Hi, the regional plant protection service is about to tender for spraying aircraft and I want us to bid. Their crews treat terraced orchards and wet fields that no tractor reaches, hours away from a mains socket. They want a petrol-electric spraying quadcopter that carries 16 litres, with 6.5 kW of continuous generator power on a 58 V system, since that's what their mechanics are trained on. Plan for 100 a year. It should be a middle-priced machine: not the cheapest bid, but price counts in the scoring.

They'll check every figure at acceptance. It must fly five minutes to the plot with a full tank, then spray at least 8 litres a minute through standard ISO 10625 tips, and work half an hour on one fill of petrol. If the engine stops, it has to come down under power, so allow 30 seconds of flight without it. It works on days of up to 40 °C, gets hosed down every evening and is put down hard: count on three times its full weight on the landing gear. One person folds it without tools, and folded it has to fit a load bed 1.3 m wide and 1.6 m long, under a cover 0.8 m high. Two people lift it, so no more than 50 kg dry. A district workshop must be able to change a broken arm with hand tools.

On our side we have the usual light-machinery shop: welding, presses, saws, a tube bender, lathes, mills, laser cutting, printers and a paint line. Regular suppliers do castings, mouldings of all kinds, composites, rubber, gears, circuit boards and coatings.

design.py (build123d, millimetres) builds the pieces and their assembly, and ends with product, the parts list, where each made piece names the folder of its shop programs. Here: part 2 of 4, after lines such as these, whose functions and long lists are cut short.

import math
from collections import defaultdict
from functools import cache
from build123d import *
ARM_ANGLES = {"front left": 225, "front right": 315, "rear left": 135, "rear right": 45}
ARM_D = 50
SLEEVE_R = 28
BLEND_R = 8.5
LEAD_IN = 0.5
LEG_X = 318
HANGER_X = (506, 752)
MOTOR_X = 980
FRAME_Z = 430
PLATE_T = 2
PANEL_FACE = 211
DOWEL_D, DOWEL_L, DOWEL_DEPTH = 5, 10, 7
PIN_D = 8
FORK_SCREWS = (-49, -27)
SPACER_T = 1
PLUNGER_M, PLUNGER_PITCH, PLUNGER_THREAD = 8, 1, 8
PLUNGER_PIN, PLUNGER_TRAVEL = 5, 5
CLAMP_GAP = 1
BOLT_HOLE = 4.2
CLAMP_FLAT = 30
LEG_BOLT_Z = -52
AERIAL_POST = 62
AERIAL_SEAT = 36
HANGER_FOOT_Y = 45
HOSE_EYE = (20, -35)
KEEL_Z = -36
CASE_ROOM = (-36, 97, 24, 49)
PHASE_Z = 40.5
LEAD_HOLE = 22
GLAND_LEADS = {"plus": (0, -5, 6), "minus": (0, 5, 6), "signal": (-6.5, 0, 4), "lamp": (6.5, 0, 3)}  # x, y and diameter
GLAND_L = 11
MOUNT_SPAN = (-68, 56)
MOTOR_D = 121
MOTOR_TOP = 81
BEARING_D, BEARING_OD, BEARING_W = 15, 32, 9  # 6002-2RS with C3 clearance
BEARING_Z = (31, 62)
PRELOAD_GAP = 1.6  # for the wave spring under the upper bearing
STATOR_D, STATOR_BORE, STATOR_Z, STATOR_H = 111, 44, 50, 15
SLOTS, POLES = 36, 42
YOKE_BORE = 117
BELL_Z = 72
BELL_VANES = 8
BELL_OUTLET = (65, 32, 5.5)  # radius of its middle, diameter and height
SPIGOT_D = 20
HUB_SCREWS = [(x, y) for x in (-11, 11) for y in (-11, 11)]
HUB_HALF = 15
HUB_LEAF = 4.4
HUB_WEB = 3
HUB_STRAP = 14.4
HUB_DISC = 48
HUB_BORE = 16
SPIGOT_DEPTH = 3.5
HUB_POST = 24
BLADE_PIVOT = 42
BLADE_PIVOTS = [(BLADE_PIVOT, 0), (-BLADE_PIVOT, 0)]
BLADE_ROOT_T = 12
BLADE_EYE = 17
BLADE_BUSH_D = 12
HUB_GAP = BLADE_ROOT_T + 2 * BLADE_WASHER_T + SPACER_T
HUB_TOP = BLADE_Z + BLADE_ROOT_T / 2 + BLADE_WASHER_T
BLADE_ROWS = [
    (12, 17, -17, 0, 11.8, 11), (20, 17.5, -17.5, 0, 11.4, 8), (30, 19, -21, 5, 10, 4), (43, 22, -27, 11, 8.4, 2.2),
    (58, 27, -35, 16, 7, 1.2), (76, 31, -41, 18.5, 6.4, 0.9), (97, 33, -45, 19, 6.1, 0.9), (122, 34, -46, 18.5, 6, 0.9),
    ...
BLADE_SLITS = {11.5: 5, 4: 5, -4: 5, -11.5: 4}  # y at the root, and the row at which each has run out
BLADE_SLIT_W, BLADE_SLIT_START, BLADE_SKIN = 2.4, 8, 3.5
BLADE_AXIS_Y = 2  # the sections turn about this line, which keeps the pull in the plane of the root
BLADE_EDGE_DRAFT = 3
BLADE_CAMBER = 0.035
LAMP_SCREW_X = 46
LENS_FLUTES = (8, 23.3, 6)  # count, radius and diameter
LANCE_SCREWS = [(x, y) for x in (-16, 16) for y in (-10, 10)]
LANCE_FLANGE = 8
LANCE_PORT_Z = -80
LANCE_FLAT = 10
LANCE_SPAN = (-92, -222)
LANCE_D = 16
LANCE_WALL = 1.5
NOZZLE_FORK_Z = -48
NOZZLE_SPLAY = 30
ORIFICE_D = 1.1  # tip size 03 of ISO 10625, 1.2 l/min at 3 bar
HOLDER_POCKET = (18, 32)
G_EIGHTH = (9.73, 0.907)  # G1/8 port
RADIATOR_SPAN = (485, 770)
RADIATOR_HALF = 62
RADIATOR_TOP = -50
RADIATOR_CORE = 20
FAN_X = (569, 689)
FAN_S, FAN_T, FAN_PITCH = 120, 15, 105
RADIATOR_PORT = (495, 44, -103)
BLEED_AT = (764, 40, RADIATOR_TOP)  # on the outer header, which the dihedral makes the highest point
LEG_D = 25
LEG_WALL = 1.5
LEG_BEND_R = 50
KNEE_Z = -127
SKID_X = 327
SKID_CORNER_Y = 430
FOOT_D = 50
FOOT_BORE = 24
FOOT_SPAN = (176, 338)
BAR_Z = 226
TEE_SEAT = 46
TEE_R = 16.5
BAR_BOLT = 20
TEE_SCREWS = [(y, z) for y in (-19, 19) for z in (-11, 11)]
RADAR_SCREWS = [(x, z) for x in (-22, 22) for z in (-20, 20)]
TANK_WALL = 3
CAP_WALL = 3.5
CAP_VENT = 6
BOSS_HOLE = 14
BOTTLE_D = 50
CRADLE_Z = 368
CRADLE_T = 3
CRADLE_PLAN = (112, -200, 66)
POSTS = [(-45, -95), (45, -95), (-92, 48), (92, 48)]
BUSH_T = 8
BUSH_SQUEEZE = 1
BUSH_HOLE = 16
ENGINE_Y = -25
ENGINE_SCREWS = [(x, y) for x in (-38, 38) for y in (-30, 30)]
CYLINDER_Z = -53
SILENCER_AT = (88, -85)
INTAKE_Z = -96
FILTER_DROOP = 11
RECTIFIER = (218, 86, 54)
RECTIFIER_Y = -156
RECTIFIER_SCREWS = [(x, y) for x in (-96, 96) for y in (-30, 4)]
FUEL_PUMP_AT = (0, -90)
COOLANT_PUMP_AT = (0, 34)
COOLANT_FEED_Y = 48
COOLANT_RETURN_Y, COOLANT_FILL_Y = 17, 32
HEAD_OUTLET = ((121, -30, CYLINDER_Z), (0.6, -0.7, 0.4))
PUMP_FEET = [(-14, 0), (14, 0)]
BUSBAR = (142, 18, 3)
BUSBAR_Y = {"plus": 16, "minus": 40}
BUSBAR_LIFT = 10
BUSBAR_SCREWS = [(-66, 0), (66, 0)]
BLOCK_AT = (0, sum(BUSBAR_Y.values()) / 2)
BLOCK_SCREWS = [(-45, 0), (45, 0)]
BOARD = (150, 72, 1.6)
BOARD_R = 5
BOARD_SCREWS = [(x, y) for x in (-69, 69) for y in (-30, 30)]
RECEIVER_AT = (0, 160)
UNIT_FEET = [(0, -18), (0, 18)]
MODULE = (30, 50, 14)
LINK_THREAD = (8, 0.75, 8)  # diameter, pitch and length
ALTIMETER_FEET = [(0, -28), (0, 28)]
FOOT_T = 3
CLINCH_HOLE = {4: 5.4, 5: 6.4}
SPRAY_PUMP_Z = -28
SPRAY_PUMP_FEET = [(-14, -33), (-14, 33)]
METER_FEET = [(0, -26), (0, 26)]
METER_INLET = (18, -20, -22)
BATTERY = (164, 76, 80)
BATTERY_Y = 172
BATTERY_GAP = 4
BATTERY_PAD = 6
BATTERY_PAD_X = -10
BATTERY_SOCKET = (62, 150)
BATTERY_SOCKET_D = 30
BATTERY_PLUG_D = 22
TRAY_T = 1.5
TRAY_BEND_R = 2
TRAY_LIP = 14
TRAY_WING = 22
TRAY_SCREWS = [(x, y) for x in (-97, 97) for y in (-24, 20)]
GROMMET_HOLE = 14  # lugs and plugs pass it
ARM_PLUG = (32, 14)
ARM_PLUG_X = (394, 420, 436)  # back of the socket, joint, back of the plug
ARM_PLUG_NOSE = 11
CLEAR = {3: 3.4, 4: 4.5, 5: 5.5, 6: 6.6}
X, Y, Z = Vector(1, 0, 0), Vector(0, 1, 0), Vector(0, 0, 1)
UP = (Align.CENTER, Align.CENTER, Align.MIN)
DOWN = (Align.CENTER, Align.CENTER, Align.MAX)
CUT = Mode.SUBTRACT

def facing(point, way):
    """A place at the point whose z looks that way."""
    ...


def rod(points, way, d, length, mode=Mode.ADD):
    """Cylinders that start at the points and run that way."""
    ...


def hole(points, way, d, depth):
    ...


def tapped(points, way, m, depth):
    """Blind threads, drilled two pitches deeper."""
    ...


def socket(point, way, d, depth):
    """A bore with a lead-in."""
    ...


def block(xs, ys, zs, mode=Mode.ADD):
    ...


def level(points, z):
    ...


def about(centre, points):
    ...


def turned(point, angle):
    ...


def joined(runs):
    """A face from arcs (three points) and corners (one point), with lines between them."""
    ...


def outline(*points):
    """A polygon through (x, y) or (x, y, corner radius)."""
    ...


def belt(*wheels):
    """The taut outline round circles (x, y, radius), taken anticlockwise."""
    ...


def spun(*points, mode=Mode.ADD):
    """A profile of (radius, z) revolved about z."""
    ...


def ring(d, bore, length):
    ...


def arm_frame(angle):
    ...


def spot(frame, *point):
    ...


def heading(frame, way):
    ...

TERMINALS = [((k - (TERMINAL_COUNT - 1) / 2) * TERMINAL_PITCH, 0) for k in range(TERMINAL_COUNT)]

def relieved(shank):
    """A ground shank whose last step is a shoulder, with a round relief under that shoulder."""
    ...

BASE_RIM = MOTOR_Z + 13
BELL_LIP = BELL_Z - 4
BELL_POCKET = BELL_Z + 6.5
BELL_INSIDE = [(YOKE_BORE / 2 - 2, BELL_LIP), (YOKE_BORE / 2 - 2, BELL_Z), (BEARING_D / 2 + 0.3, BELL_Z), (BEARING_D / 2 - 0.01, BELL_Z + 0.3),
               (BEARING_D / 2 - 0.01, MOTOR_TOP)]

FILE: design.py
BELL_SPIGOT = [(YOKE_BORE / 2 - LEAD_IN, BELL_LIP), (YOKE_BORE / 2 - 0.05, BELL_LIP + LEAD_IN), (YOKE_BORE / 2 - 0.05, BELL_Z), (MOTOR_D / 2, BELL_Z)]
BELL_EDGE = [(MOTOR_D / 2 - 1.5, MOTOR_TOP), (MOTOR_D / 2, MOTOR_TOP - 1.5)]
BELL_ANGLES = [360 * k / BELL_VANES for k in range(BELL_VANES)]


def make_motor_bell():
    """Its vanes are a fan: air comes in through the base, rises through the stator and is thrown out of the slots under the lid."""
    reach, d, height = BELL_OUTLET
    with BuildPart() as bell:
        spun(*BELL_INSIDE[::-1], *BELL_SPIGOT, *BELL_EDGE[::-1])
        with BuildSketch(Plane.XY.offset(BELL_Z)):
            for a in BELL_ANGLES:
                add(belt((27.5, -3, 5.5), (47.2, -11.5, 5.5), (47.2, 11.5, 5.5), (27.5, 3, 5.5)), rotation=a)
        extrude(amount=BELL_POCKET - BELL_Z, mode=CUT)
        hole([(*turned((reach, 0), a), BELL_POCKET) for a in BELL_ANGLES], -Z, d, height)
        hole(level(HUB_SCREWS, BELL_Z), Z, 4, MOTOR_TOP - BELL_Z)
    return bell.part


SHAFT_END = BEARING_Z[0] + 0.3
SHAFT_TOP = MOTOR_TOP + 3
SHAFT_THREAD = 13
SHAFT_BORE = (8, 32)
SHAFT_R = BEARING_D / 2 + 0.003  # ground to k5
SHAFT_SHANK = [(BEARING_D / 2 - LEAD_IN, SHAFT_END), (SHAFT_R, SHAFT_END + LEAD_IN), (SHAFT_R, MOTOR_TOP), (SPIGOT_D / 2 - 0.02, MOTOR_TOP)]
SHAFT_HEAD = [(SPIGOT_D / 2 - LEAD_IN, SHAFT_TOP), (SPIGOT_D / 2 - 0.02, SHAFT_TOP - LEAD_IN)]
SPACER = (19, BEARING_D + 0.2, BEARING_Z[1] - BEARING_Z[0] - BEARING_W)


def make_motor_shaft():
    with BuildPart() as shaft:
        spun((0, SHAFT_END), *relieved(SHAFT_SHANK), *SHAFT_HEAD[::-1], (0, SHAFT_TOP))
        tapped([(0, 0, SHAFT_END)], Z, 6, SHAFT_THREAD)
        hole([(0, 0, SHAFT_TOP)], -Z, *SHAFT_BORE)
    return shaft.part


def make_bearing_spacer():
    return ring(*SPACER)


def hub_leaf():
    with BuildSketch() as leaf:
        SlotCenterToCenter(2 * BLADE_PIVOT, 2 * HUB_HALF)
        with Locations(*BLADE_PIVOTS):
            Circle(PIN_D / 2, mode=CUT)
    return leaf.sketch


def make_propeller_hub():
    under = HUB_TOP - HUB_GAP - HUB_LEAF
    with BuildPart() as hub:
        extrude(Pos(0, 0, under) * hub_leaf(), amount=HUB_LEAF)
        block((-HUB_POST, HUB_POST), (-HUB_HALF, HUB_HALF), (under, HUB_TOP))
        with BuildSketch(Plane.XY.offset(MOTOR_TOP)):
            RectangleRounded(44, 2 * HUB_HALF, 4)
        extrude(amount=under - MOTOR_TOP)
        socket((0, 0, MOTOR_TOP), Z, SPIGOT_D, SPIGOT_DEPTH)
        hole([(0, 0, MOTOR_TOP)], Z, HUB_BORE, HUB_TOP - MOTOR_TOP)
        hole(level(HUB_SCREWS, MOTOR_TOP), Z, CLEAR[4], HUB_TOP - MOTOR_TOP)
    return hub.part


def make_hub_plate():
    with BuildPart() as plate:
        with BuildSketch() as web:
            add(hub_leaf())
            Circle(HUB_DISC / 2)
            fillet([v for v in web.vertices() if abs(v.X) < HUB_DISC / 2 - 1], BLEND_R)
        extrude(amount=HUB_WEB)
        with BuildSketch():
            SlotCenterToCenter(2 * BLADE_PIVOT, HUB_STRAP)
            with Locations(*BLADE_PIVOTS):
                Circle(PIN_D / 2, mode=CUT)
        extrude(amount=HUB_LEAF)
        hole(level(HUB_SCREWS, 0), Z, CLEAR[4], HUB_LEAF)
    return plate.part


def blade_line(row, side):
    """Points of a blade section from leading to trailing edge: side 1 is its top, -1 its underside, 0 its camber line."""
    span, lead, trail, angle, thick, edge = row
    chord, points = lead - trail, []
    for f in (0, 0.04, 0.12, 0.25, 0.42, 0.6, 0.8, 1):
        y = lead - f * chord
        camber = 4 * f * (1 - f) * BLADE_CAMBER * chord * min(angle / 6, 1)
        swell = edge + (thick - edge) * 3.08 * f ** 0.5 * (1 - f) ** 1.5  # thickest at a quarter of the chord, where the lift acts
        points.append(Vector(span, y, (y - BLADE_AXIS_Y) * math.tan(math.radians(angle)) + camber + side * swell / 2))
    return points


def blade_curve(points):
    return Edge.make_spline(points, parameters=list(range(len(points))))


def blade_section(row):
    """Its edges are drafted both ways from the camber line."""
    top, middle, under = blade_line(row, 1), blade_line(row, 0), blade_line(row, -1)[::-1]
    ridge = Y * (row[5] / 2 * math.tan(math.radians(BLADE_EDGE_DRAFT)))
    trail, lead = (top[-1], middle[-1] - ridge, under[0]), (under[-1], middle[0] + ridge, top[0])
    return Face(Wire([blade_curve(top), *map(Edge.make_line, trail, trail[1:]), blade_curve(under), *map(Edge.make_line, lead, lead[1:])]))


def slit_section(top, half=False):
    """Round at its top, and drafted by a degree."""
    r, foot = BLADE_SLIT_W / 2, top - BLADE_ROOT_T
    flank = r + BLADE_ROOT_T * math.tan(math.radians(1))
    side = [Vector(flank, foot)], [Vector(*turned((r, 0), a)) + Y * (top - r) for a in ((0, 45, 90) if half else (0, 90, 180))]
    return joined([*side, [Vector(0 if half else -flank, foot)]])


def blade_slit(y, last, start):
    """It lies along the pull, leans after the blade's thickest line, keeps the skin over it even, and ramps out of the underside."""
    tops = [(x, y, BLADE_ROOT_T / 2 - BLADE_SKIN) for x in (start, BLADE_ROWS[0][0] + 2)]
    for k in range(1, last + 1):
        points, across = blade_line(BLADE_ROWS[k], -1 if k == last else 1), y + (BLADE_ROWS[k][1] - BLADE_EYE) / 2
        a, b = next((a, b) for a, b in zip(points, points[1:]) if b.Y <= across)
        tops.append((a.X, across, a.Z + (b.Z - a.Z) * (across - a.Y) / (b.Y - a.Y) - (0.5 if k == last else BLADE_SKIN)))
    return loft([Pos(x, across, 0) * (Plane.YZ * slit_section(top)) for x, across, top in tops], ruled=True, mode=Mode.PRIVATE)


@cache
def make_anticlockwise_blade():
    """The bushed root carries 2.3 kN in hover and 5.6 kN at 3900 rpm. Narrow slits from below let it cool without voids, and take a fifth of its section."""
    stop, outer, top = BLADE_PIVOT - HUB_POST, max(BLADE_SLITS), BLADE_ROOT_T / 2 - BLADE_SKIN
    with BuildPart() as blade:
        with BuildSketch():
            add(belt((0, 0, BLADE_EYE), (13, 2 - stop, 2), (13, stop - 2, 2)))
        extrude(amount=BLADE_ROOT_T / 2, both=True, taper=1)
        loft([blade_section(row) for row in BLADE_ROWS])
        Cylinder(BLADE_BUSH_D / 2, BLADE_ROOT_T, mode=CUT)
        revolve(Pos(0, outer, 0) * (Plane.YZ * slit_section(top)), Axis.Z, 180, mode=CUT)
        for y, last in BLADE_SLITS.items():
            add(blade_slit(y, last, 0 if abs(y) == outer else BLADE_SLIT_START), mode=CUT)
            if abs(y) < outer:
                revolve(Pos(BLADE_SLIT_START, y, 0) * (Plane.YZ * slit_section(top, half=True)), Axis((BLADE_SLIT_START, y, 0), Z), 180, mode=CUT)
    return blade.part


def make_clockwise_blade():
    return mirror(make_anticlockwise_blade(), Plane.XZ)


LENS_INSIDE = [(21.5, -17), (21.5, -13), (19, -13), (19, 4), (17.5, 21), (0, 21)]
LENS_SPIGOT = [(24.5, -17), (24.95, -16.5), (24.95, 0), (29, 0)]
LENS_DOME = [(0, 24), (20.5, 24, 3), (23, 7), (29, 4)]
LENS_PIN_Z = LAMP_SCREW_X - MOUNT_SPAN[1]
LENS_FLUTES_AT = [turned((LENS_FLUTES[1], 0), 360 * k / LENS_FLUTES[0]) for k in range(LENS_FLUTES[0])]


def make_lamp_lens():
    """Its z points outward from the end of the mount."""
    with BuildPart() as lens:
        spun(*LENS_INSIDE[::-1], *LENS_SPIGOT, *LENS_DOME[::-1])
        hole(level(LENS_FLUTES_AT, LENS_DOME[2][1]), Z, LENS_FLUTES[2], 20)
        hole([(0, -30, LENS_PIN_Z)], Y, 3.2, 60)
    return lens.part


# ---------------------------------------------------------------- lance

HOLDER_END = LANCE_SPAN[0] - 20
HOLDER_SPIGOT = LANCE_D / 2 - LANCE_WALL - 0.2
HOLDER_PROFILE = [(HOLDER_SPIGOT - LEAD_IN, HOLDER_END), (HOLDER_SPIGOT, HOLDER_END + LEAD_IN), (HOLDER_SPIGOT, LANCE_SPAN[0]), (11, LANCE_SPAN[0]),
                  (12, LANCE_SPAN[0] + 1), (12, KEEL_Z - LANCE_FLANGE), (24, KEEL_Z - LANCE_FLANGE), (24, KEEL_Z)]
HOLDER_BORE = (6, LANCE_PORT_Z - HOLDER_END + 4)
PORT_DEPTH = 8


def make_lance_holder():
    with BuildPart() as holder:
        spun((0, HOLDER_END), *HOLDER_PROFILE, (0, KEEL_Z))
        block((-20, -LANCE_FLAT), (-20, 20), (LANCE_SPAN[0], LANCE_PORT_Z + 10), CUT)
        hole([(0, 0, HOLDER_END)], Z, *HOLDER_BORE)
        hole([(0, 0, KEEL_Z)], -Z, *HOLDER_POCKET)
        hole([(-LANCE_FLAT, 0, LANCE_PORT_Z)], X, G_EIGHTH[0], PORT_DEPTH)
        hole([(-LANCE_FLAT, 0, LANCE_PORT_Z)], X, 8.8, PORT_DEPTH + 2 * G_EIGHTH[1])
        hole(level(LANCE_SCREWS, KEEL_Z), -Z, CLEAR[3], LANCE_FLANGE)
    return holder.part


def make_lance_tube():
    return ring(LANCE_D, LANCE_D - 2 * LANCE_WALL, LANCE_SPAN[0] - LANCE_SPAN[1])


# ---------------------------------------------------------------- landing gear and mast

LEG_TOP = spot(arm_frame(ARM_ANGLES["front right"]), LEG_X, 0, -CLAMP_FLAT)
LEG_KNEE = spot(arm_frame(ARM_ANGLES["front right"]), LEG_X, 0, KNEE_Z)
LEG_CORNER = Vector(SKID_X, -SKID_CORNER_Y, FOOT_D / 2)
LEG_PATH = [LEG_TOP, LEG_KNEE, LEG_CORNER] + [Vector(p.X, -p.Y, p.Z) for p in (LEG_CORNER, LEG_KNEE, LEG_TOP)]
LEG_BOLTS = [(spot(arm_frame(ARM_ANGLES[a]), LEG_X, 0, LEG_BOLT_Z), heading(arm_frame(ARM_ANGLES[a]), X)) for a in ("front right", "rear right")]
LEG_RISE = (LEG_KNEE - LEG_CORNER).normalized()
BAR_END = LEG_CORNER + LEG_RISE * ((BAR_Z - LEG_CORNER.Z) / LEG_RISE.Z)
BAR_WAY = Vector(math.sqrt(1 - LEG_RISE.X ** 2), 0, -LEG_RISE.X)  # the crossbar's direction in a tee
BAR_UP = Vector(0, LEG_RISE.Y, LEG_RISE.Z).normalized()
BAR_L = 2 * (BAR_END.X - TEE_SEAT)


def make_leg_frame():
    with BuildPart() as leg:
        with BuildLine() as path:
            FilletPolyline(*LEG_PATH, radius=LEG_BEND_R)
        with BuildSketch(Plane(origin=LEG_TOP, z_dir=LEG_KNEE - LEG_TOP)):
            Circle(LEG_D / 2)
            Circle(LEG_D / 2 - LEG_WALL, mode=CUT)
        sweep(path=path.wire())
        for at, way in LEG_BOLTS:
            hole([at - way * LEG_D], way, BOLT_HOLE, 2 * LEG_D)
    return leg.part


def make_foot_sleeve():
    return ring(FOOT_D, FOOT_BORE, FOOT_SPAN[1] - FOOT_SPAN[0])


def make_crossbar():
    with BuildPart() as bar:
        add(ring(LEG_D, LEG_D - 2 * LEG_WALL, BAR_L))
        hole([(-LEG_D, 0, z) for z in (BAR_BOLT, BAR_L - BAR_BOLT)], X, BOLT_HOLE, 2 * LEG_D)
    return bar.part


def tee_shell(ear):
    """Half of a clamp on the leg, whose axis is z."""
    with BuildPart() as shell:
        with BuildSketch():
            Circle(LEG_D / 2 + 4)
            RectangleRounded(2 * ear, 47, 3)
        extrude(amount=18, both=True)
        split(bisect_by=Plane.YZ.offset(CLAMP_GAP / 2))
    return shell.part


def make_crossbar_tee():
    with BuildPart() as tee:
        add(tee_shell(12))
        with BuildPart(mode=Mode.PRIVATE) as neck:
            spun((0, 10), (12, 10), (12, 20), (9, 29), (9, 33), (TEE_R, TEE_SEAT - 3), (TEE_R, TEE_SEAT + 38), (LEG_D / 2 + 0.25, TEE_SEAT + 38),
                 (LEG_D / 2 + 0.25, TEE_SEAT), (0, TEE_SEAT))
        add(facing((0, 0, 0), BAR_WAY) * neck.part)
        across = BAR_WAY.cross(Y)
        hole([BAR_WAY * (TEE_SEAT + BAR_BOLT) - across * 20], across, 4.4, 40)
        hole([(0, 0, -30)], Z, LEG_D, 60)
        hole([(0, y, z) for y, z in TEE_SCREWS], X, 2.8, 12)
    return tee.part


def make_tee_cap():
    with BuildPart() as half:
        add(tee_shell(5))
        hole([(0, 0, -30)], Z, LEG_D, 60)
        hole([(0, y, z) for y, z in TEE_SCREWS], X, 3.8, 20)
        hole([(5, y, z) for y, z in TEE_SCREWS], X, 7.2, 20)
    return half.part


def make_radar_saddle():
    """Origin on the crossbar's axis. Its screws draw the radar's back against the bar."""
    with BuildPart() as saddle:
        with BuildSketch(Plane.YZ):
            add(outline((-11.5, -26), (-5, -26, 2), (-5, -15.5), (16.5, -15.5, 14), (16.5, 15.5, 14), (-5, 15.5), (-5, 26, 2), (-11.5, 26)))
            add(outline((-12, -LEG_D / 2), (0, -LEG_D / 2), (0, LEG_D / 2), (-12, LEG_D / 2)), mode=CUT)
            Circle(LEG_D / 2, mode=CUT)
        extrude(amount=29, both=True)
        hole([(x, 0, z) for x, z in RADAR_SCREWS], -Y, CLEAR[4], 20)
    return saddle.part


MAST_X = sum(FORK_SCREWS) / 2
MAST_SPAN = (SLEEVE_R + 4, 194)
MAST_D = 8
MAST_WALL = 1
MAST_SEAT = SLEEVE_R + 4


def make_mast_foot():
    with BuildPart() as foot:
        with BuildSketch(Plane.XY.offset(SLEEVE_R - 3)):
            SlotOverall(32, 16)
        extrude(amount=MAST_SEAT - SLEEVE_R + 3)
        spun((0, MAST_SEAT), (6.8, MAST_SEAT), (6, MAST_SEAT + 16), (0, MAST_SEAT + 16))
        hole([(-20, 0, 0)], X, 2 * SLEEVE_R, 40)
        hole([(0, 0, MAST_SPAN[0])], Z, MAST_D + 0.5, 20)
        hole([(x - MAST_X, 0, 0) for x in FORK_SCREWS], Z, CLEAR[3] + 0.2, 40)
    return foot.part


def make_mast():
    return ring(MAST_D, MAST_D - 2 * MAST_WALL, MAST_SPAN[1] - MAST_SPAN[0])


def make_compass_seat():
    with BuildPart() as seat:
        spun((MAST_D / 2 + 0.25, -18), (6, -18), (7, -6), (14, 2), (14, 4), (0, 4), (0, 0), (MAST_D / 2 + 0.25, 0))
    return seat.part


# ---------------------------------------------------------------- under the body

def make_engine_cradle():
    half, front, back = CRADLE_PLAN
    with BuildPart() as cradle:
        with BuildSketch():
            add(outline((-half, front, 6), (half, front, 6), (half, back, 12), (-half, back, 12)))
            with Locations(*POSTS, *about((0, ENGINE_Y), ENGINE_SCREWS)):
                Circle(CLEAR[6] / 2, mode=CUT)
            with Locations(*about((0, RECTIFIER_Y), RECTIFIER_SCREWS), *about(FUEL_PUMP_AT, PUMP_FEET), *about(COOLANT_PUMP_AT, PUMP_FEET)):
                Circle(CLEAR[4] / 2, mode=CUT)
            with Locations((-82, -36), (82, -36)):
                RectangleRounded(36, 110, 10, mode=CUT)
            with Locations((0, -156)):
                RectangleRounded(150, 56, 10, mode=CUT)
            with Locations(FUEL_PUMP_AT):
                Circle(6, mode=CUT)
            with Locations((0, COOLANT_FEED_Y)):
                Circle(8, mode=CUT)
        extrude(amount=CRADLE_T)
    return cradle.part


POST_FOOT = CRADLE_Z + CRADLE_T - FRAME_Z
POST_TOP = PLATE_T + BUSH_T
POST_STEM = [(8, POST_FOOT), (8, -BUSH_T - 3), (13, -BUSH_T - 3)]
POST_NECK = [(5 - LEAD_IN, POST_TOP), (5, POST_TOP - LEAD_IN), (5, -BUSH_T), (13, -BUSH_T)]
POST_THREAD = 16


def make_engine_post():
    """Origin in the underside of the bottom plate. The thin end passes through both rubber bushes, so the engine stays captive."""
    with BuildPart() as post:
        spun((0, POST_FOOT), *POST_STEM, *POST_NECK[::-1], (0, POST_TOP))
        tapped([(0, 0, POST_TOP)], -Z, 6, POST_THREAD)
        tapped([(0, 0, POST_FOOT)], Z, 6, POST_THREAD)
    return post.part


TRAY_HALF = BATTERY[0] / 2 + 0.5
TRAY_DEPTH = BATTERY[1] / 2 + 0.5
TRAY_H = BATTERY[2] + BATTERY_GAP
TRAY_WALL_HALF = TRAY_DEPTH - 6
TRAY_LIP_HALF = TRAY_HALF - 6


def make_battery_tray():
    """Origin in the middle of the inside of its floor."""
    t, r = TRAY_T, TRAY_BEND_R
    with BuildPart() as tray:
        outer = [(TRAY_HALF + t, -t, r + t), (TRAY_HALF + t, TRAY_H - t, r), (TRAY_HALF + TRAY_WING, TRAY_H - t)]
        inner = [(TRAY_HALF + TRAY_WING, TRAY_H), (TRAY_HALF, TRAY_H, r + t), (TRAY_HALF, 0, r)]
        with BuildSketch(Plane.XZ):
            add(outline(*outer, *inner, *[(-p[0], *p[1:]) for p in (outer + inner)[::-1]]))
        extrude(amount=TRAY_WALL_HALF, both=True)
        lip = [(TRAY_DEPTH + t, -t, r + t), (TRAY_DEPTH + t, TRAY_LIP), (TRAY_DEPTH, TRAY_LIP), (TRAY_DEPTH, 0, r)]
        with BuildSketch(Plane.YZ):
            add(outline(*lip, *[(-p[0], *p[1:]) for p in lip[::-1]]))
        extrude(amount=TRAY_LIP_HALF, both=True)
        hole(level(TRAY_SCREWS, TRAY_H), -Z, CLEAR[4], t)
    return tray.part


def make_battery_pad():
    with BuildPart() as pad:
        with BuildSketch():
            RectangleRounded(100, 60, 5)
            with Locations(*about((RECEIVER_AT[0] - BATTERY_PAD_X, RECEIVER_AT[1] - BATTERY_Y), UNIT_FEET)):  # room for the receiver's screws
                Circle(6, mode=CUT)
        extrude(amount=BATTERY_PAD)
    return pad.part


def make_distribution_board():
    with BuildPart() as board:
        with BuildSketch():
            RectangleRounded(*BOARD[:2], BOARD_R)
            with Locations(*BOARD_SCREWS):
                Circle(1.6, mode=CUT)
        extrude(amount=BOARD[2])
    return board.part


def make_busbar():
    """Fed near its middle, so that each half carries two rotors: 165 A at most, on 54 mm2."""
    with BuildPart() as bar:
        with BuildSketch():
            RectangleRounded(*BUSBAR[:2], 3)
            with Locations(*TERMINALS):
                Circle(CLINCH_HOLE[5] / 2, mode=CUT)
            with Locations(*BUSBAR_SCREWS):
                Circle(CLEAR[4] / 2, mode=CUT)
        extrude(amount=BUSBAR[2])
    return bar.part

def make_busbar_block():
    """It insulates both bars from the bottom plate, and a wall parts them."""
    lanes = [(0, y - BLOCK_AT[1]) for y in BUSBAR_Y.values()]
    terminals, screws = ([p for lane in lanes for p in about(lane, places)] for places in (TERMINALS, BUSBAR_SCREWS))
    with BuildPart() as base:
        with BuildSketch():
            RectangleRounded(BUSBAR[0], lanes[1][1] - lanes[0][1] + BUSBAR[1], 3)
        extrude(amount=2)
        block((-BUSBAR[0] / 2, BUSBAR[0] / 2), (-1, 1), (0, BUSBAR_LIFT + 10))
        rod(level(terminals, 0), Z, 13, BUSBAR_LIFT)
        rod(level(screws + BLOCK_SCREWS, 0), Z, 8, BUSBAR_LIFT)
        hole(level(terminals, 2), Z, 10, BUSBAR_LIFT)
        hole(level(screws, 2), Z, 2.8, BUSBAR_LIFT)
        hole(level(BLOCK_SCREWS, 0), Z, 2.8, BUSBAR_LIFT - 1.5)
    return base.part


# ---------------------------------------------------------------- standard parts

CAP_HEADS = {3: (5.5, 2.5), 4: (7, 3), 5: (8.5, 4), 6: (10, 5)}  # ISO 4762: head, key
BUTTON_HEADS = {3: (5.7, 1.65, 2), 4: (7.6, 2.2, 2.5), 5: (9.5, 2.75, 3), 6: (10.5, 3.3, 4)}  # ISO 7380: head, height, key
LOCK_NUTS = {4: (7, 3.2, 5), 6: (10, 5.2, 7)}  # ISO 10511: flats, hexagon, height


def hexagon(flats, z, height, mode=Mode.ADD):
    extrude(Pos(0, 0, z) * outline(*[turned((flats / math.sqrt(3), 0), a) for a in range(0, 360, 60)]), amount=height, mode=mode)


def make_cap_screw(m, length):
    head, key = CAP_HEADS[m]
    with BuildPart() as screw:
        spun((0, -length), (0.38 * m, -length), (m / 2, 0.12 * m - length), (m / 2, 0), (head / 2, 0), (head / 2, 0.9 * m), (0.45 * head, m), (0, m))
        hexagon(key, 0.45 * m, m, CUT)
    return screw.part


def make_button_screw(m, length):
    head, height, key = BUTTON_HEADS[m]
    with BuildPart() as screw:
        spun((0, -length), (0.38 * m, -length), (m / 2, 0.12 * m - length), (m / 2, 0), (head / 2, 0), (head / 2, 0.15 * height),
             (0.42 * head, 0.6 * height), (0.22 * head, height), (0, height))
        hexagon(key, 0.4 * height, height, CUT)
    return screw.part


def make_tapping_screw(length):
    with BuildPart() as screw:
        spun((0, -length), (0.35, -length), (1.75, 2.8 - length), (1.75, 0), (3.3, 0), (3.3, 1.7), (2.25, 2.9), (0, 2.9))
        block((-1.6, 1.6), (-0.4, 0.4), (1.4, 3), CUT)
        block((-0.4, 0.4), (-1.6, 1.6), (1.4, 3), CUT)
    return screw.part


def make_set_screw():
    with BuildPart() as screw:
        spun((0, -4), (1.15, -4), (1.5, -3.64), (1.5, 0), (0, 0))
        hexagon(1.5, -1.6, 2, CUT)
    return screw.part


def make_lock_nut(m):
    flats, grip, height = LOCK_NUTS[m]
    with BuildPart() as nut:
        hexagon(flats, 0, grip)
        spun((0, grip), (0.47 * flats, grip), (0.4 * flats, height), (0, height))
        hole([(0, 0, 0)], Z, m, height)
    return nut.part


def make_clinch_nut(m, d):
    with BuildPart() as nut:
        spun((m / 2, -0.9), (CLINCH_HOLE[m] / 2, -0.9), (CLINCH_HOLE[m] / 2, 0), (d / 2, 0), (d / 2, 2), (m / 2, 2))
    return nut.part


def make_dowel():
    r = DOWEL_D / 2
    with BuildPart() as pin:
        spun((0, 0), (r - 0.5, 0), (r, 0.5), (r, DOWEL_L - 0.5), (r - 0.5, DOWEL_L), (0, DOWEL_L))
    return pin.part


def make_plunger_body():
    """Origin under its hexagon. The spring inside is not drawn"""
    with BuildPart() as body:
        hexagon(10, 0, 3)
        spun((0, -PLUNGER_THREAD), (PLUNGER_M / 2 - 0.6, -PLUNGER_THREAD), (PLUNGER_M / 2, 0.6 - PLUNGER_THREAD), (PLUNGER_M / 2, 0), (0, 0))
        hole([(0, 0, 3)], -Z, PLUNGER_PIN + 0.06, PLUNGER_THREAD + 3)
    return body.part


def make_plunger_pin():
    tip, r = -PLUNGER_THREAD - PLUNGER_TRAVEL, PLUNGER_PIN / 2
    with BuildPart() as pin:
        spun((0, tip), (r, tip, 1.2), (r, 3), (4.5, 3), (4.5, 6), (7, 8.5), (7, 11.5, 1.5), (0, 11.5))
    return pin.part


def make_standoff(m, flats, length):
    with BuildPart() as pillar:
        hexagon(flats, 0, length)
        hole([(0, 0, 0)], Z, m, min(length, 10))
        hole([(0, 0, length)], -Z, m, min(length, 10))
    return pillar.part


def make_wave_washer():
    """At its fitted height. It is 1.6 high when free and 0.5 when flat."""
    with BuildPart() as washer:
        with BuildSketch(Plane.XZ):
            add(joined([[Vector(x, z + lift) for x, z in ((-s * 8, 0), (0, SPACER_T - 0.5), (s * 8, 0))] for s, lift in ((1, 0), (-1, 0.5))]))
        extrude(amount=8, both=True)
        add(ring(16, 8.4, SPACER_T), mode=Mode.INTERSECT)
    return washer.part


def make_preload_spring():
    """Three waves, at their fitted height. They are 3 high when free."""
    thickness = 0.4
    swing = (PRELOAD_GAP - thickness) / 2
    rims = [Edge.make_spline([(*turned((r, 0), a), swing * (1 + math.cos(math.radians(3 * a)))) for a in range(0, 360, 10)], periodic=True)
            for r in (13.2, 15.8)]
    with BuildPart() as spring:
        extrude(Face.make_surface_from_curves(*rims), amount=thickness, dir=Z)
    return spring.part


BLADE_GRIP = HUB_GAP + 2 * HUB_LEAF


def make_blade_bolt():
    """The shoulder is as long as the grip, so the nut bends no leaf. A wave washer alone gives the blade its 0.3 N m of friction."""
    with BuildPart() as bolt:
        spun((0, -BLADE_GRIP - 8), (2.4, -BLADE_GRIP - 8), (3, -BLADE_GRIP - 7.4), (3, -BLADE_GRIP), (3.98, -BLADE_GRIP), (3.98, 0),
             (7.5, 0), (7.5, 2.2), (6.7, 3), (0, 3))
        hexagon(4, 0.3, 3, CUT)
    return bolt.part


def make_inner_ring():
    return ring(20.4, BEARING_D, BEARING_W)


def make_outer_ring():
    return ring(BEARING_OD, 20.8, BEARING_W)


def make_grommet(bore):
    """For a hole in a plate or panel. It is slit on one side, to go round a lead that has its plug; the slit is not drawn"""
    with BuildPart() as grommet:
        r = GROMMET_HOLE / 2
        spun((bore / 2, -2), (r + 2, -2, 1), (r + 2, 0), (r, 0), (r, PLATE_T), (r + 2, PLATE_T), (r + 2, PLATE_T + 2, 1), (bore / 2, PLATE_T + 2))
    return grommet.part


def make_breather():
    with BuildPart() as vent:
        add(make_grommet(5))
        rod([(0, 0, -2)], -Z, 14, 4)
        hole([(0, 0, -2)], -Z, 5, 3)
        hole([(-8, 0, -3.8)], X, 2, 16)
    return vent.part


def make_lead_gland():
    """It lines the hole through the controller's floor, the cradle and the tube, and grips each lead."""
    with BuildPart() as gland:
        add(make_sleeve_grommet(0, LEAD_HOLE + 0.4, LEAD_HOLE + 4, GLAND_L))
        for x, y, d in GLAND_LEADS.values():
            hole([(x, y, -GLAND_L)], Z, d, GLAND_L + 2)
    return gland.part


def arm_connector(start, end, inset=0, mode=Mode.ADD):
    """A length of the plug at the fold, in arm coordinates. Its contacts are not drawn"""
    extrude(Plane.YZ.offset(start) * outline(*[(sy * (ARM_PLUG[0] / 2 - inset), sz * (ARM_PLUG[1] / 2 - inset), 6 - inset)
                                               for sy, sz in ((1, 1), (-1, 1), (-1, -1), (1, -1))]), amount=end - start, mode=mode)


def make_arm_socket():
    back, mouth, _ = ARM_PLUG_X
    with BuildPart() as half:
        arm_connector(back, mouth)
        arm_connector(mouth - ARM_PLUG_NOSE, mouth, 1.2, CUT)
        block((mouth - 8, mouth - 4), (-3.2, 3.2), (0, ARM_PLUG[1]), CUT)
    return half.part


def make_arm_plug():
    """The barb on its nose keys it, and latches in the socket's window."""
    _, mouth, back = ARM_PLUG_X
    top = ARM_PLUG[1] / 2 - 1.3
    with BuildPart() as half:
        arm_connector(mouth, back)
        arm_connector(mouth - ARM_PLUG_NOSE + 0.5, mouth, 1.3)
        with BuildSketch(Plane.XZ):
            add(outline((mouth - 7.5, top), (mouth - 4.1, top), (mouth - 4.1, top + 0.7), (mouth - 5, top + 0.7)))
        extrude(amount=3, both=True)
    return half.part


def make_sleeve_grommet(bore, seat, flange, length):
    """Its flange stands on z = 0."""
    with BuildPart() as bush:
        r = seat / 2 + 0.25
        spun((bore / 2, -length), (r - 0.7, -length), (r, 1 - length), (r, 0), (flange / 2, 0), (flange / 2, 1.5, 0.6), (bore / 2, 1.5))
    return bush.part


def make_isolator_bush():
    with BuildPart() as bush:
        spun((5, -PLATE_T / 2), (BUSH_HOLE / 2, -PLATE_T / 2), (BUSH_HOLE / 2, 0), (13, 0), (12, BUSH_T + BUSH_SQUEEZE, 1.5), (5, BUSH_T + BUSH_SQUEEZE))
    return bush.part


def make_vent_valve():
    """Origin in the inside of a cap's roof. A lip holds it from above, and its bill hangs into the tank."""
    r = CAP_VENT / 2
    with BuildPart() as valve:
        spun((0, -11), (1, -11), (r + 0.5, -1.5), (r + 3, -1.5), (r + 3, 0), (r + 0.2, 0), (r + 0.2, CAP_WALL), (r + 0.8, CAP_WALL), (r - 0.2, CAP_WALL + 1),
             (r - 1, CAP_WALL + 1), (r - 1, -2), (0, -10))
    return valve.part


def barb(point, way, d, length=18, clip=True):
    """A hose tail for a hose of that bore. The hose's end and its ear clip are drawn as one band on the tail"""
    rod([point], way, d, length)
    if clip:
        rod([Vector(point) + Vector(way) * (length - 12)], way, d + 4.6, 5)
    with Locations(facing(Vector(point) + Vector(way) * (length - 6), way)):
        Cone(d / 2 + 0.7, d / 2 - 0.3, 5, align=UP)


def make_tank_boss():
    """Spin-welded into the tank's floor, at z = 0, with a closed brass thread."""
    with BuildPart() as boss:
        spun((0, 9), (BOSS_HOLE / 2, 9), (BOSS_HOLE / 2, 0), (13, 0), (13, -3), (0, -3))
        hole([(0, 0, -3)], Z, 5, 10)
    return boss.part


def make_tank_outlet(d, length):
    """Its hose is clipped on at the bench, and hangs through the well as the tank is lowered."""
    with BuildPart() as outlet:
        spun((0, TANK_WALL), (BOSS_HOLE / 2, TANK_WALL), (BOSS_HOLE / 2, 0), (13, 0), (13, -3), (0, -3))
        barb((0, 0, -3), -Z, d, length)
        hole([(0, 0, TANK_WALL)], -Z, d - 2.5, 30)
    return outlet.part


def make_push_fitting():
    with BuildPart() as fitting:
        hexagon(14, 0, 5)
        spun((0, -6), (4.3, -6), (G_EIGHTH[0] / 2, -5.4), (G_EIGHTH[0] / 2, 0), (6.9, 0), (6.9, 18), (5, 18.5), (5, 19.6), (6, 19.6), (6, 21), (0, 21))
        hole([(0, 0, -6)], Z, 6, 30)
        hole([(0, 0, 21)], -Z, 7.96, 18.5)
    return fitting.part


def make_hose_union():
    with BuildPart() as union:
        side = [(3.98, 20), (6, 20), (6, 18), (7.2, 17), (7.2, 8), (5.5, 3)]
        spun(*side, *[(r, -z) for r, z in side[::-1]])
    return union.part


UNION_AT = Pos(908, 0, -68) * Rot(0, 109, 0)


def make_lance_tail():
    """The stiff end of a front hose, between its union and the lance. In arm coordinates."""
    start, way = spot(UNION_AT, 0, 0, 5), heading(UNION_AT, Z)
    with BuildPart() as tail:
        with BuildLine() as path:
            FilletPolyline(start, start + way * ((LANCE_PORT_Z - start.Z) / way.Z), (MOTOR_X - LANCE_FLAT - 5, 0, LANCE_PORT_Z), radius=25)
        with BuildSketch(Plane(origin=start, z_dir=way)):
            Circle(4)
            Circle(3, mode=CUT)
        sweep(path=path.wire())
    return tail.part


def make_hose_clip():
    with BuildPart() as clip:
        with BuildSketch(Plane.YZ):
            Circle(ARM_D / 2 + 1.2)
            with Locations((0, HOSE_EYE[1] + 2)):
                RectangleRounded(15, 18, 4)
            Circle(ARM_D / 2, mode=CUT)
            with Locations((0, HOSE_EYE[1])):
                Circle(4.3, mode=CUT)
        extrude(amount=2.4, both=True)
    return clip.part


# ---------------------------------------------------------------- bought units

def make_stator():
    with BuildPart() as stator:
        with BuildSketch(Plane.XY.offset(STATOR_Z)):
            Circle(42)
            Circle(STATOR_BORE / 2 + 0.05, mode=CUT)
            with PolarLocations(32, 8):
                Circle(6.5, mode=CUT)
            with PolarLocations(47.7, SLOTS):
                Rectangle(12.4, 3.6)
            with PolarLocations(STATOR_D / 2 - 1, SLOTS):
                Rectangle(1.8, 7.6)
        extrude(amount=STATOR_H)
    return stator.part


def make_winding():
    with BuildPart() as winding:
        spun((43, STATOR_Z - 4, 3), (53, STATOR_Z - 4, 3), (53, STATOR_Z + STATOR_H + 4, 3), (43, STATOR_Z + STATOR_H + 4, 3))
        with BuildSketch(Plane.XY.offset(STATOR_Z)):
            with PolarLocations(48, SLOTS):
                Rectangle(14, 3.6)
        extrude(amount=STATOR_H, mode=CUT)
    return winding.part


def make_magnet_ring():
    with BuildPart() as rotor:
        spun((YOKE_BORE / 2, BASE_RIM + 1), (MOTOR_D / 2, BASE_RIM + 1), (MOTOR_D / 2, BELL_Z), (YOKE_BORE / 2, BELL_Z))
        with PolarLocations(STATOR_D / 2 + 2, POLES):
            with Locations((0, 0, STATOR_Z)):
                Box(3, 7, STATOR_H, align=UP)
    return rotor.part


def make_controller_board():
    """Its transistors lie against the roof of the case."""
    roof = CASE_ROOM[3]
    with BuildPart() as board:
        block((-30, 92), (-21, 21), (roof - 4, roof - 2))
        with Locations((45, 0, roof - 2)):
            with GridLocations(14, 14, 6, 3):
                Box(10, 10, 2, align=UP)
        rod([(x, -19, roof - 8.5) for x in (24, 35, 46)], Y, 10, 38)
        block((84, 92), (-12, 12), (PHASE_Z - 3, roof - 4))
        block((-6, 6), (-12, 12), (roof - 7, roof - 4))
    return board.part


def make_lamp_module():
    with BuildPart() as lamp:
        rod([(0, 0, -15)], Z, 42.8, 2)
        rod([(*turned((10, 0), a), -13) for a in (90, 210, 330)], Z, 8, 5)
    return lamp.part


def nozzle_branch(side):
    return Pos(0, 0, NOZZLE_FORK_Z) * Rot(180 + side * NOZZLE_SPLAY, 0, 0)


def make_nozzle_body():
    """Origin on the end of the lance tube."""
    with BuildPart() as body:
        spun((LANCE_D / 2, 18), (10.5, 18), (10.5, 14), (10, 14), (10, NOZZLE_FORK_Z), (0, NOZZLE_FORK_Z), (0, 0), (LANCE_D / 2, 0))
        rod([(0, 0, -12)], -X, 17, 46)
        rod([(-12, 0, -12)], -X, 32, 20)
        rod([(-13, 0, NOZZLE_FORK_Z + 6)], X, 33, 26)
        for side in (-1, 1):
            with Locations(nozzle_branch(side)):
                Cylinder(8, 46, align=UP)
        hole([(0, 0, 0)], -Z, 6, 2 - NOZZLE_FORK_Z)
        for side in (-1, 1):
            with Locations(nozzle_branch(side)):
                Cylinder(2.5, 46, align=UP, mode=CUT)
    return body.part


def make_nozzle_cap():
    with BuildPart() as tip:
        spun((8, 33), (13, 33), (13, 48, 2), (8, 53), (6, 53), (5, 60), (ORIFICE_D / 2, 60), (2.5, 46), (8, 46))
        for s in (-1, 1):
            block((-2.5, 2.5), (s * 12, s * 17), (34, 46))
            block((s * 12, s * 15), (-2.5, 2.5), (34, 46))
    return tip.part


RADIATOR_FAN_Z = RADIATOR_TOP - RADIATOR_CORE
FAN_SCREWS = [(x, y) for x in (-FAN_PITCH / 2, FAN_PITCH / 2) for y in (-FAN_PITCH / 2, FAN_PITCH / 2)]
RADIATOR_HANGS = [(x, s * HANGER_FOOT_Y) for x in HANGER_X for s in (-1, 1)]
RADIATOR_FANS = [p for x in FAN_X for p in about((x, 0), FAN_SCREWS)]


def make_radiator():
    (x0, x1), under = RADIATOR_SPAN, RADIATOR_FAN_Z - FAN_T
    with BuildPart() as radiator:
        for a, b in ((x0, FAN_X[0] - FAN_S / 2 - 1), (FAN_X[1] + FAN_S / 2 + 1, x1)):
            block((a, b), (1 - RADIATOR_HALF, RADIATOR_HALF - 1), (under + 2, RADIATOR_TOP - 3))
        fillet(radiator.edges(), 4)
        block((x0 + 14, x1 - 11), (-RADIATOR_HALF, RADIATOR_HALF), (RADIATOR_FAN_Z, RADIATOR_TOP))
        block((HANGER_X[0] + 8, HANGER_X[1] - 8), (-56, 56), (RADIATOR_TOP - 3, RADIATOR_TOP), CUT)
        for s in (-1, 1):
            block((x0 + 14, x1 - 11), (s * (RADIATOR_HALF - 1.5), s * RADIATOR_HALF), (under, RADIATOR_FAN_Z))
            rod([(x, s * RADIATOR_HALF, under + 11) for x in (525, 630, 735)], Y * s, 5.5, 1.5)
            rod([(RADIATOR_PORT[0], s * RADIATOR_PORT[1], under + 4)], -Z, 12, 8)
            rod([(x1 - 10, s * (RADIATOR_HALF - 11), under + 4)], -Z, 11, 6)
        rod([BLEED_AT], -Z, 9, 8)
        hole([BLEED_AT], -Z, 4, 8)
        hole(level(RADIATOR_HANGS, RADIATOR_TOP), -Z, 4, 8)
        hole(level(RADIATOR_FANS, RADIATOR_FAN_Z), Z, 3, 7)
        with BuildSketch(Plane.XY.offset(RADIATOR_FAN_Z)):  # air ways between the tubes; their fine fins are left out
            with Locations((sum(FAN_X) / 2, 0)):
                with GridLocations(38, 8, 6, 12):
                    Rectangle(37, 4.5)
        extrude(amount=RADIATOR_CORE, mode=CUT)
    return radiator.part


def make_bleed_screw():
    with BuildPart() as screw:
        hexagon(7, 1, 3)
        spun((0, -6), (2, -6), (2, 0), (4.2, 0), (4.2, 1), (0, 1))
    return screw.part


def make_radiator_elbow():
    """Origin in its corner, under the radiator's header; the hose tail and its clip point to -x."""
    with BuildPart() as elbow:
        spun((0, -7), (7, -7, 3), (7, 14), (0, 14))
        barb((0, 0, 0), -X, 10, 32, clip=False)
        rod([(-17, 0, 0)], -X, 16, 8)
        rod([(-21, -7, -9.5)], Y, 6, 14)
    return elbow.part


def make_fan_frame():
    with BuildPart() as frame:
        with BuildSketch():
            RectangleRounded(FAN_S - 0.4, FAN_S - 0.4, 6)
            Circle(57.8, mode=CUT)
            with Locations(*FAN_SCREWS):
                Circle(2.15, mode=CUT)
        extrude(amount=FAN_T)
        with BuildSketch():
            for r in (53, 45, 37, 29):  # the rings of the finger guard
                Circle(r)
                Circle(r - 1.5, mode=CUT)
            Circle(21)
            Rectangle(117, 4)
            Rectangle(4, 117)
        extrude(amount=2.5)
    return frame.part


def make_fan_rotor():
    with BuildPart() as rotor:
        rod([(0, 0, 2.9)], Z, 42, FAN_T - 3.9)
        with PolarLocations(37, 7):
            with Locations(Location((0, 0, 8.5), (22, 0, 0))):
                Box(36, 24, 1)
    return rotor.part


def head_outlet(side):
    at, way = (Vector(side * x, y, z) for x, y, z in HEAD_OUTLET)
    return at, way.normalized()


def make_engine():
    """Crankcase, opposed cylinders and throttle body. Origin on the crank's axis, in the mounting face."""
    with BuildPart() as engine:
        with BuildSketch():
            RectangleRounded(100, 92, 10)
        extrude(amount=-118)
        for s in (-1, 1):
            rod([(0, 0, CYLINDER_Z)], X * s, 66, 112)
            rod([(s * 112, 0, CYLINDER_Z)], X * s, 72, 18)
            rod([(s * 130, 0, CYLINDER_Z)], X * s, 16, 34)
            block((s * (SILENCER_AT[0] - 20), s * (SILENCER_AT[0] + 20)), (-36, 0), (CYLINDER_Z - 18, CYLINDER_Z + 18))
            barb(*head_outlet(s), 10, 26)
        rod([(0, -40, INTAKE_Z)], -Y, 44, 54)
        with Locations(FILTER_PLACE):
            Cylinder(22, 24, align=DOWN)
        block((-24, 24), (-96, -46), (INTAKE_Z + 10, CYLINDER_Z + 4))
        block((-54, 54), (-118, -96), (CYLINDER_Z - 3, CYLINDER_Z + 2))
        barb((0, FUEL_PUMP_AT[1] - ENGINE_Y, CYLINDER_Z + 4), Z, 5, 14)
        block((-10, 10), (40, COOLANT_FEED_Y - ENGINE_Y + 10), (CYLINDER_Z - 20, CYLINDER_Z))
        barb((0, COOLANT_FEED_Y - ENGINE_Y, CYLINDER_Z), Z, 10)
        hole([(0, 0, -8)], -Z, 20.1, 112)
        hole([(0, 0, CYLINDER_Z + 26)], -Z, 66, 52)
        hole(level(ENGINE_SCREWS, 0), -Z, 6, 14)
    return engine.part


FILTER_PLACE = Pos(0, -110, INTAKE_Z) * Rot(90 + FILTER_DROOP, 0, 0)


def make_generator():
    with BuildPart() as generator:
        spun((10.05, -118), (50, -118), (57, -140, 10), (57, -234, 8), (0, -234), (0, -228), (44, -228), (44, -142), (10.05, -142))
    return generator.part


def make_crankshaft():
    with BuildPart() as crank:
        rod([(0, 0, -9)], -Z, 20, 136)
        rod([(0, 0, CYLINDER_Z + z) for z in (25, 4, -17)], -Z, 62, 8)
        rod([(0, 0, -143)], -Z, 86, 60)
    return crank.part


def make_silencer():
    """Origin on the can's axis, level with the exhaust port."""
    with BuildPart() as can:
        spun((0, 22), (28, 22, 5), (28, -108, 5), (0, -108))
        rod([(0, 0, 0)], Y, 32, -SILENCER_AT[1] - 36)
        outlet = Vector(0, -110, -27)
        rod([(0, 0, -11)], outlet, 37, outlet.length)
        hole([(0, 0, -11)], outlet, 34.6, outlet.length)
        spun((0, 21), (27, 21, 4), (27, -107, 4), (0, -107), mode=CUT)
        hole([(0, 0, 0)], Y, 29, -SILENCER_AT[1])
    return can.part


def make_air_filter():
    with BuildPart() as cone:
        spun((0, 0), (37, 0), (37, 8), (35.5, 8), (25.5, 82), (27, 82), (27, 90, 2), (0, 90))
        with PolarLocations(32, 24):
            with Locations(Location((0, 0, 45), (0, -7.7, 0))):
                Box(7, 3.2, 70, mode=CUT)
        with BuildSketch(Plane.XY.offset(90)):
            RectangleRounded(40, 22, 3)
        extrude(amount=-5, mode=CUT)
    return cone.part


def unit(size, m, feet, depth=8, radius=4):
    """A sealed box that stands on z = 0, with threads in its underside."""
    with BuildPart() as box:
        with BuildSketch():
            RectangleRounded(size[0], size[1], radius)
        extrude(amount=size[2])
        hole(level(feet, 0), Z, m, depth)
    return box.part


def feet(places, z):
    """A unit's mounting strap, with a hole at each end."""
    (x, y0), (_, y1) = places
    with BuildPart() as strap:
        with BuildSketch(Plane.XY.offset(z)):
            with Locations((x, 0)):
                SlotCenterToCenter(y1 - y0, 12, rotation=90)
            with Locations(*places):
                Circle(CLEAR[4] / 2, mode=CUT)
        extrude(amount=FOOT_T)
    return strap.part


def make_rectifier():
    _, d, h = RECTIFIER
    with BuildPart() as box:
        add(unit(RECTIFIER, 4, RECTIFIER_SCREWS, 10))
        rod([(x, -d / 2, z) for x, z in ((-101, 26), (101, 26), (3, 16), (3, 42), (13, 12), (89, 12), (89, 46))], -Y, 6, 1)
        for x in (13, 89):
            block((x - 3, x + 3), (-d / 2, 3 - d / 2), (23, 38), CUT)
        with Locations((0, 0, h)):
            with GridLocations(10, 1, 19, 1):
                Box(5, d - 14, 5, align=DOWN, mode=CUT)
    return box.part


def make_fuel_pump():
    with BuildPart() as pump:
        add(unit((40, 22, 12), 4, PUMP_FEET))
        rod([(-25, 0, 22)], X, 24, 50)
        barb((0, 0, 33), Z, 5, 14)
        barb((0, 0, 0), -Z, 5, 16)
    return pump.part


def make_coolant_pump():
    with BuildPart() as pump:
        add(unit((50, 52, 26), 4, PUMP_FEET))
        rod([(0, 0, 26)], Z, 40, 24)
        for s in (-1, 1):
            barb((s * 25, COOLANT_RETURN_Y - COOLANT_PUMP_AT[1], 14), X * s, 10)
        barb((-25, COOLANT_FILL_Y - COOLANT_PUMP_AT[1], 14), -X, 10)
        barb((0, COOLANT_FEED_Y - COOLANT_PUMP_AT[1], 0), -Z, 10, 20)
    return pump.part


def make_spray_pump():
    """Origin in its mounting face, over the middle of the head; the motor points to +x."""
    with BuildPart() as pump:
        with BuildSketch():
            RectangleRounded(46, 54, 8)
        extrude(amount=2 * SPRAY_PUMP_Z)
        rod([(23, 0, SPRAY_PUMP_Z)], X, 48, 14)
        barb((-23, 0, SPRAY_PUMP_Z), -X, 9)
        for s in (-1, 1):
            rod([(0, s * 27, SPRAY_PUMP_Z)], Y * s, 14, 14)
            hole([(0, s * 41, SPRAY_PUMP_Z)], -Y * s, 8.2, 14)
        hole([(37, 0, SPRAY_PUMP_Z)], -X, 8.1, 30)
        add(feet(SPRAY_PUMP_FEET, -FOOT_T))
    return pump.part


def make_spray_pump_rotor():
    with BuildPart() as rotor:
        rod([(8, 0, SPRAY_PUMP_Z)], X, 8, 30)
        rod([(37.5, 0, SPRAY_PUMP_Z)], X, 46, 26)
    return rotor.part


def make_flow_meter():
    """A strainer bowl under a meter with two outlets. Origin in its mounting face."""
    with BuildPart() as meter:
        with BuildSketch():
            RectangleRounded(64, 40, 6)
        extrude(amount=-42)
        rod([(0, 0, -42)], -Z, 38, 26)
        barb(METER_INLET, -Y, 9)
        for s in (-1, 1):
            barb((s * 32, 0, SPRAY_PUMP_Z), X * s, 9)
        add(feet(METER_FEET, -FOOT_T))
    return meter.part


def make_battery():
    with BuildPart() as pack:
        Box(*BATTERY, align=UP)
        fillet(pack.edges(), 4)
        rod([(BATTERY_SOCKET[0], BATTERY_SOCKET[1] - BATTERY_Y, BATTERY[2])], Z, BATTERY_PLUG_D, BATTERY_GAP + 7.5)
    return pack.part


def make_battery_socket():
    """Origin in the underside of the bottom plate. The battery's plug enters it as the tray is screwed up.
    The two contact pins inside are not drawn"""
    r, bore = BATTERY_SOCKET_D / 2, BATTERY_PLUG_D / 2 + 0.5
    with BuildPart() as inlet:
        spun((bore + 1.5, -2), (r + 3, -2), (r + 3, 0), (r, 0), (r, 12), (0, 12), (0, 8), (bore, 8), (bore, -0.5))
        rod([(x, 0, 12) for x in (-6, 6)], Z, 8, 3)
    return inlet.part


def panel_nut(m, flats, z, height):
    with BuildPart() as nut:
        hexagon(flats, z, height)
        hole([(0, 0, z)], Z, m, height)
    return nut.part


def make_socket_nut():
    return panel_nut(BATTERY_SOCKET_D, 36, PLATE_T, 5)


def make_coil_fuse():
    with BuildPart() as holder:
        Box(12, 40, 12, align=UP)
        fillet(holder.edges().filter_by(Axis.Y).group_by(Axis.Z)[-1], 4)
    return holder.part


def make_contactor():
    with BuildPart() as contactor:
        add(unit((40, 50, 36), 4, UNIT_FEET))
        rod([(x, 0, 36) for x in (-11, 11)], Z, 10, 10)
    return contactor.part


def make_converter():
    with BuildPart() as converter:
        add(unit((60, 50, 24), 4, UNIT_FEET))
        with Locations((0, 0, 24)):
            with GridLocations(7, 1, 7, 1):
                Box(3.5, 50, 6, align=DOWN, mode=CUT)
    return converter.part


def make_module():
    return unit(MODULE, 4, UNIT_FEET)


def make_link_aerial():
    """Origin in the underside of the bottom plate."""
    d, _, length = LINK_THREAD
    with BuildPart() as whip:
        spun((0, -100), (4, -100, 3), (5, -18), (6.5, -16), (6.5, 0), (d / 2, 0), (d / 2, length), (0, length))
    return whip.part


def make_link_nut():
    return panel_nut(LINK_THREAD[0], 11, PLATE_T, 3)


def make_receiver():
    return unit((70, 50, 18), 4, UNIT_FEET)


def make_altimeter():
    with BuildPart() as radar:
        with BuildSketch():
            RectangleRounded(50, 44, 4)
        extrude(amount=-16)
        add(feet(ALTIMETER_FEET, -FOOT_T))
    return radar.part


def make_flight_controller():
    with BuildPart() as pilot:
        with BuildSketch():
            RectangleRounded(50, 64, 6)
        extrude(amount=20)
        chamfer(pilot.edges().group_by(Axis.Z)[-1], 2)
    return pilot.part


def make_damper_pad():
    with BuildPart() as pad:
        Box(40, 54, 2, align=UP)
    return pad.part


def make_level_sensor(length):
    with BuildPart() as sensor:
        spun((0, length), (5, length, 3), (5, TANK_WALL), (BOSS_HOLE / 2, TANK_WALL), (BOSS_HOLE / 2, 0), (13, 0), (13, -3), (8, -3), (8, -10), (0, -10))
    return sensor.part


def make_radar():
    """Origin in the middle of its back; it looks along z."""
    with BuildPart() as radar:
        with BuildSketch():
            RectangleRounded(70, 76, 4)
            RectangleRounded(86, 56, 5)
        extrude(amount=18)
        hole(level(RADAR_SCREWS, 0), Z, 4, 10)
    return radar.part


def make_radome():
    with BuildPart() as dome:
        with BuildSketch(Plane.XY.offset(18)):
            RectangleRounded(64, 70, 5)
        extrude(amount=6)
        fillet(dome.edges().group_by(Axis.Z)[-1], 2)
    return dome.part


def make_aerial():
    post = AERIAL_POST - AERIAL_SEAT
    with BuildPart() as aerial:
        spun((0, 0), (LEG_D / 2, 0), (LEG_D / 2, post + 0.5), (14, post + 0.5), (13, post + 45, 3), (0, post + 45))
    return aerial.part


def make_compass():
    with BuildPart() as puck:
        spun((0, 0), (30, 0), (34, 4), (34, 12, 5), (0, 17))
    return puck.part


def make_camera():
    with BuildPart() as camera:
        spun((0, 0), (8, 0), (8, 23), (6, 23), (5, 21.5), (0, 22.5))
    return camera.part


def make_head_lamp():
    with BuildPart() as lamp:
        spun((0, 0), (10, 0), (10, 17), (6, 19.5, 8), (0, 19.5))
    return lamp.part


def make_pilot_lamp():
    with BuildPart() as led:
        spun((0, 0), (2.9, 0), (2.9, 1), (2.5, 1), (2.5, 8.6, 2.4), (0, 8.6))
        block((-1.5, 1.5), (-0.25, 0.25), (-4, 0))
    return led.part


def make_stop_button():
    with BuildPart() as button:
        spun((0, -30), (10, -30), (10, -16), (11, -16), (11, 0), (12.5, 0), (12.5, 1.4), (11.7, 2.2), (8.6, 2.2), (8.6, -3.4), (0, -3.4))
        for x in (-5.5, 0, 5.5):
            block((x - 0.25, x + 0.25), (-1.4, 1.4), (-37, -30))
    return button.part


def make_stop_plunger():
    with BuildPart() as plunger:
        spun((0, -0.3), (8.5, -0.3), (8.5, 2.5, 0.25), (0, 2.5))
    return plunger.part


def make_stop_nut():
    return panel_nut(22, 25, -PLATE_T - 3, 3)


def make_coolant_bottle():
    r = BOTTLE_D / 2
    with BuildPart() as bottle:
        spun((0, 0), (r, 0, 4), (r, 152), (r - 2, 152), (r - 2, 2, 2), (0, 2))
        barb((0, 0, 0), -Z, 10)
        hole([(0, 0, 2)], -Z, 8, 20)
    return bottle.part


def make_bottle_cap():
    r = BOTTLE_D / 2
    with BuildPart() as lid:
        spun((r, 132), (r + 1.5, 132), (r + 1.5, 152), (r + 5, 152), (r + 5, 160, 2), (0, 162), (0, 152), (r, 152))
    return lid.part


# ---------------------------------------------------------------- where each copy goes, in the order of assembly

PLACES, BODIES = defaultdict(list), defaultdict(list, frame=[])
JOINS, JOINTS, STOPS, DRIVES = [], [], [], []


def numbers(vector, digits=3):
    return [round(v, digits) for v in vector]


class Bench:
    """One group of the order of assembly. Places and ways are given in its frame."""

    def __init__(self, frame=Pos(), body="frame", steps=None):
        self.frame, self.body, self.steps = frame, body, [] if steps is None else steps

    def at(self, frame=Pos(), body=None):
        return Bench(self.frame * frame, body or self.body, self.steps)

    def aside(self, frame=Pos(), body=None):
        return Bench(self.frame * frame, body or self.body)

    def copy(self, piece, place=Pos(), body=None):
        PLACES[piece].append(self.frame * place)
        BODIES[body or self.body].append(name := f"{piece}-{len(PLACES[piece])}")
        return name

    def step(self, names, way, travel=60, **how):
        way = {"from": numbers(heading(self.frame, way), 6), "travel": travel} if self.steps and way else {}
        self.steps.append({"put": names, **way, **how})
        return names

    def put(self, piece, place=Pos(), way=Z, travel=60, on=None, by=None, **how):
        name, = self.step([self.copy(piece, place)], way, travel, **how)
        if on:
            JOINS.append([name, on, by])
        return name

    def several(self, piece, places, way=Z, travel=60, on=None, by=None):
        names = self.step([self.copy(piece, place) for place in places], way, travel)
        JOINS.extend([name, on, by] for name in names if on)
        return names

    def unit(self, pieces, place=Pos(), way=Z, travel=60):
        """The parts of one bought unit, each with its body."""
        return self.step([self.copy(piece, place, body) for piece, body in pieces], way, travel)

    def screws(self, piece, points, way, travel=40):
        """Screws, nuts or washers that come from that side."""
        return self.several(piece, [facing(p, way) for p in points], way, travel)

    def mount(self, name, group, way, travel=60):
        self.steps.append({"group": name, "steps": group.steps})
        self.step([f"@{name}"], way, travel)

    def joint(self, kind, name, on, moves, at, axis, **more):
        JOINTS.append({"name": name, "type": kind, "on": on, "moves": moves, "at": numbers(spot(self.frame, *at)),
                       "axis": numbers(heading(self.frame, axis), 6), **more})

    def hinge(self, name, on, moves, at=(0, 0, 0), axis=Z, **more):
        self.joint("hinge", name, on, moves, at, axis, **more)

    def slide(self, name, moves, axis, travel, parts):
        """The moving part of a bought unit on the frame."""
        self.joint("slide", name, "frame", moves, (0, 0, 0), axis, range=[0, travel], holds_by=parts)


def spread(points, z):
    return [Pos(x, y, z) for x, y in points]


def drive(joint, by, rated, peak, rpm):
    DRIVES.append({"joint": joint, "by": by, "rated": rated, "peak": peak, "speed": 6 * rpm, "brake": False})


ARMS = {arm: arm_frame(angle) for arm, angle in ARM_ANGLES.items()}
AFT = {arm: 1 if "right" in arm else -1 for arm in ARMS}  # the side of each arm, in its y, toward which it folds
FRONT = ("front left", "front right")
TURNED_OVER = Rot(180, 0, 0)
NOSE = Plane(origin=(0, -PANEL_FACE, 0), x_dir=X, z_dir=-Y).location
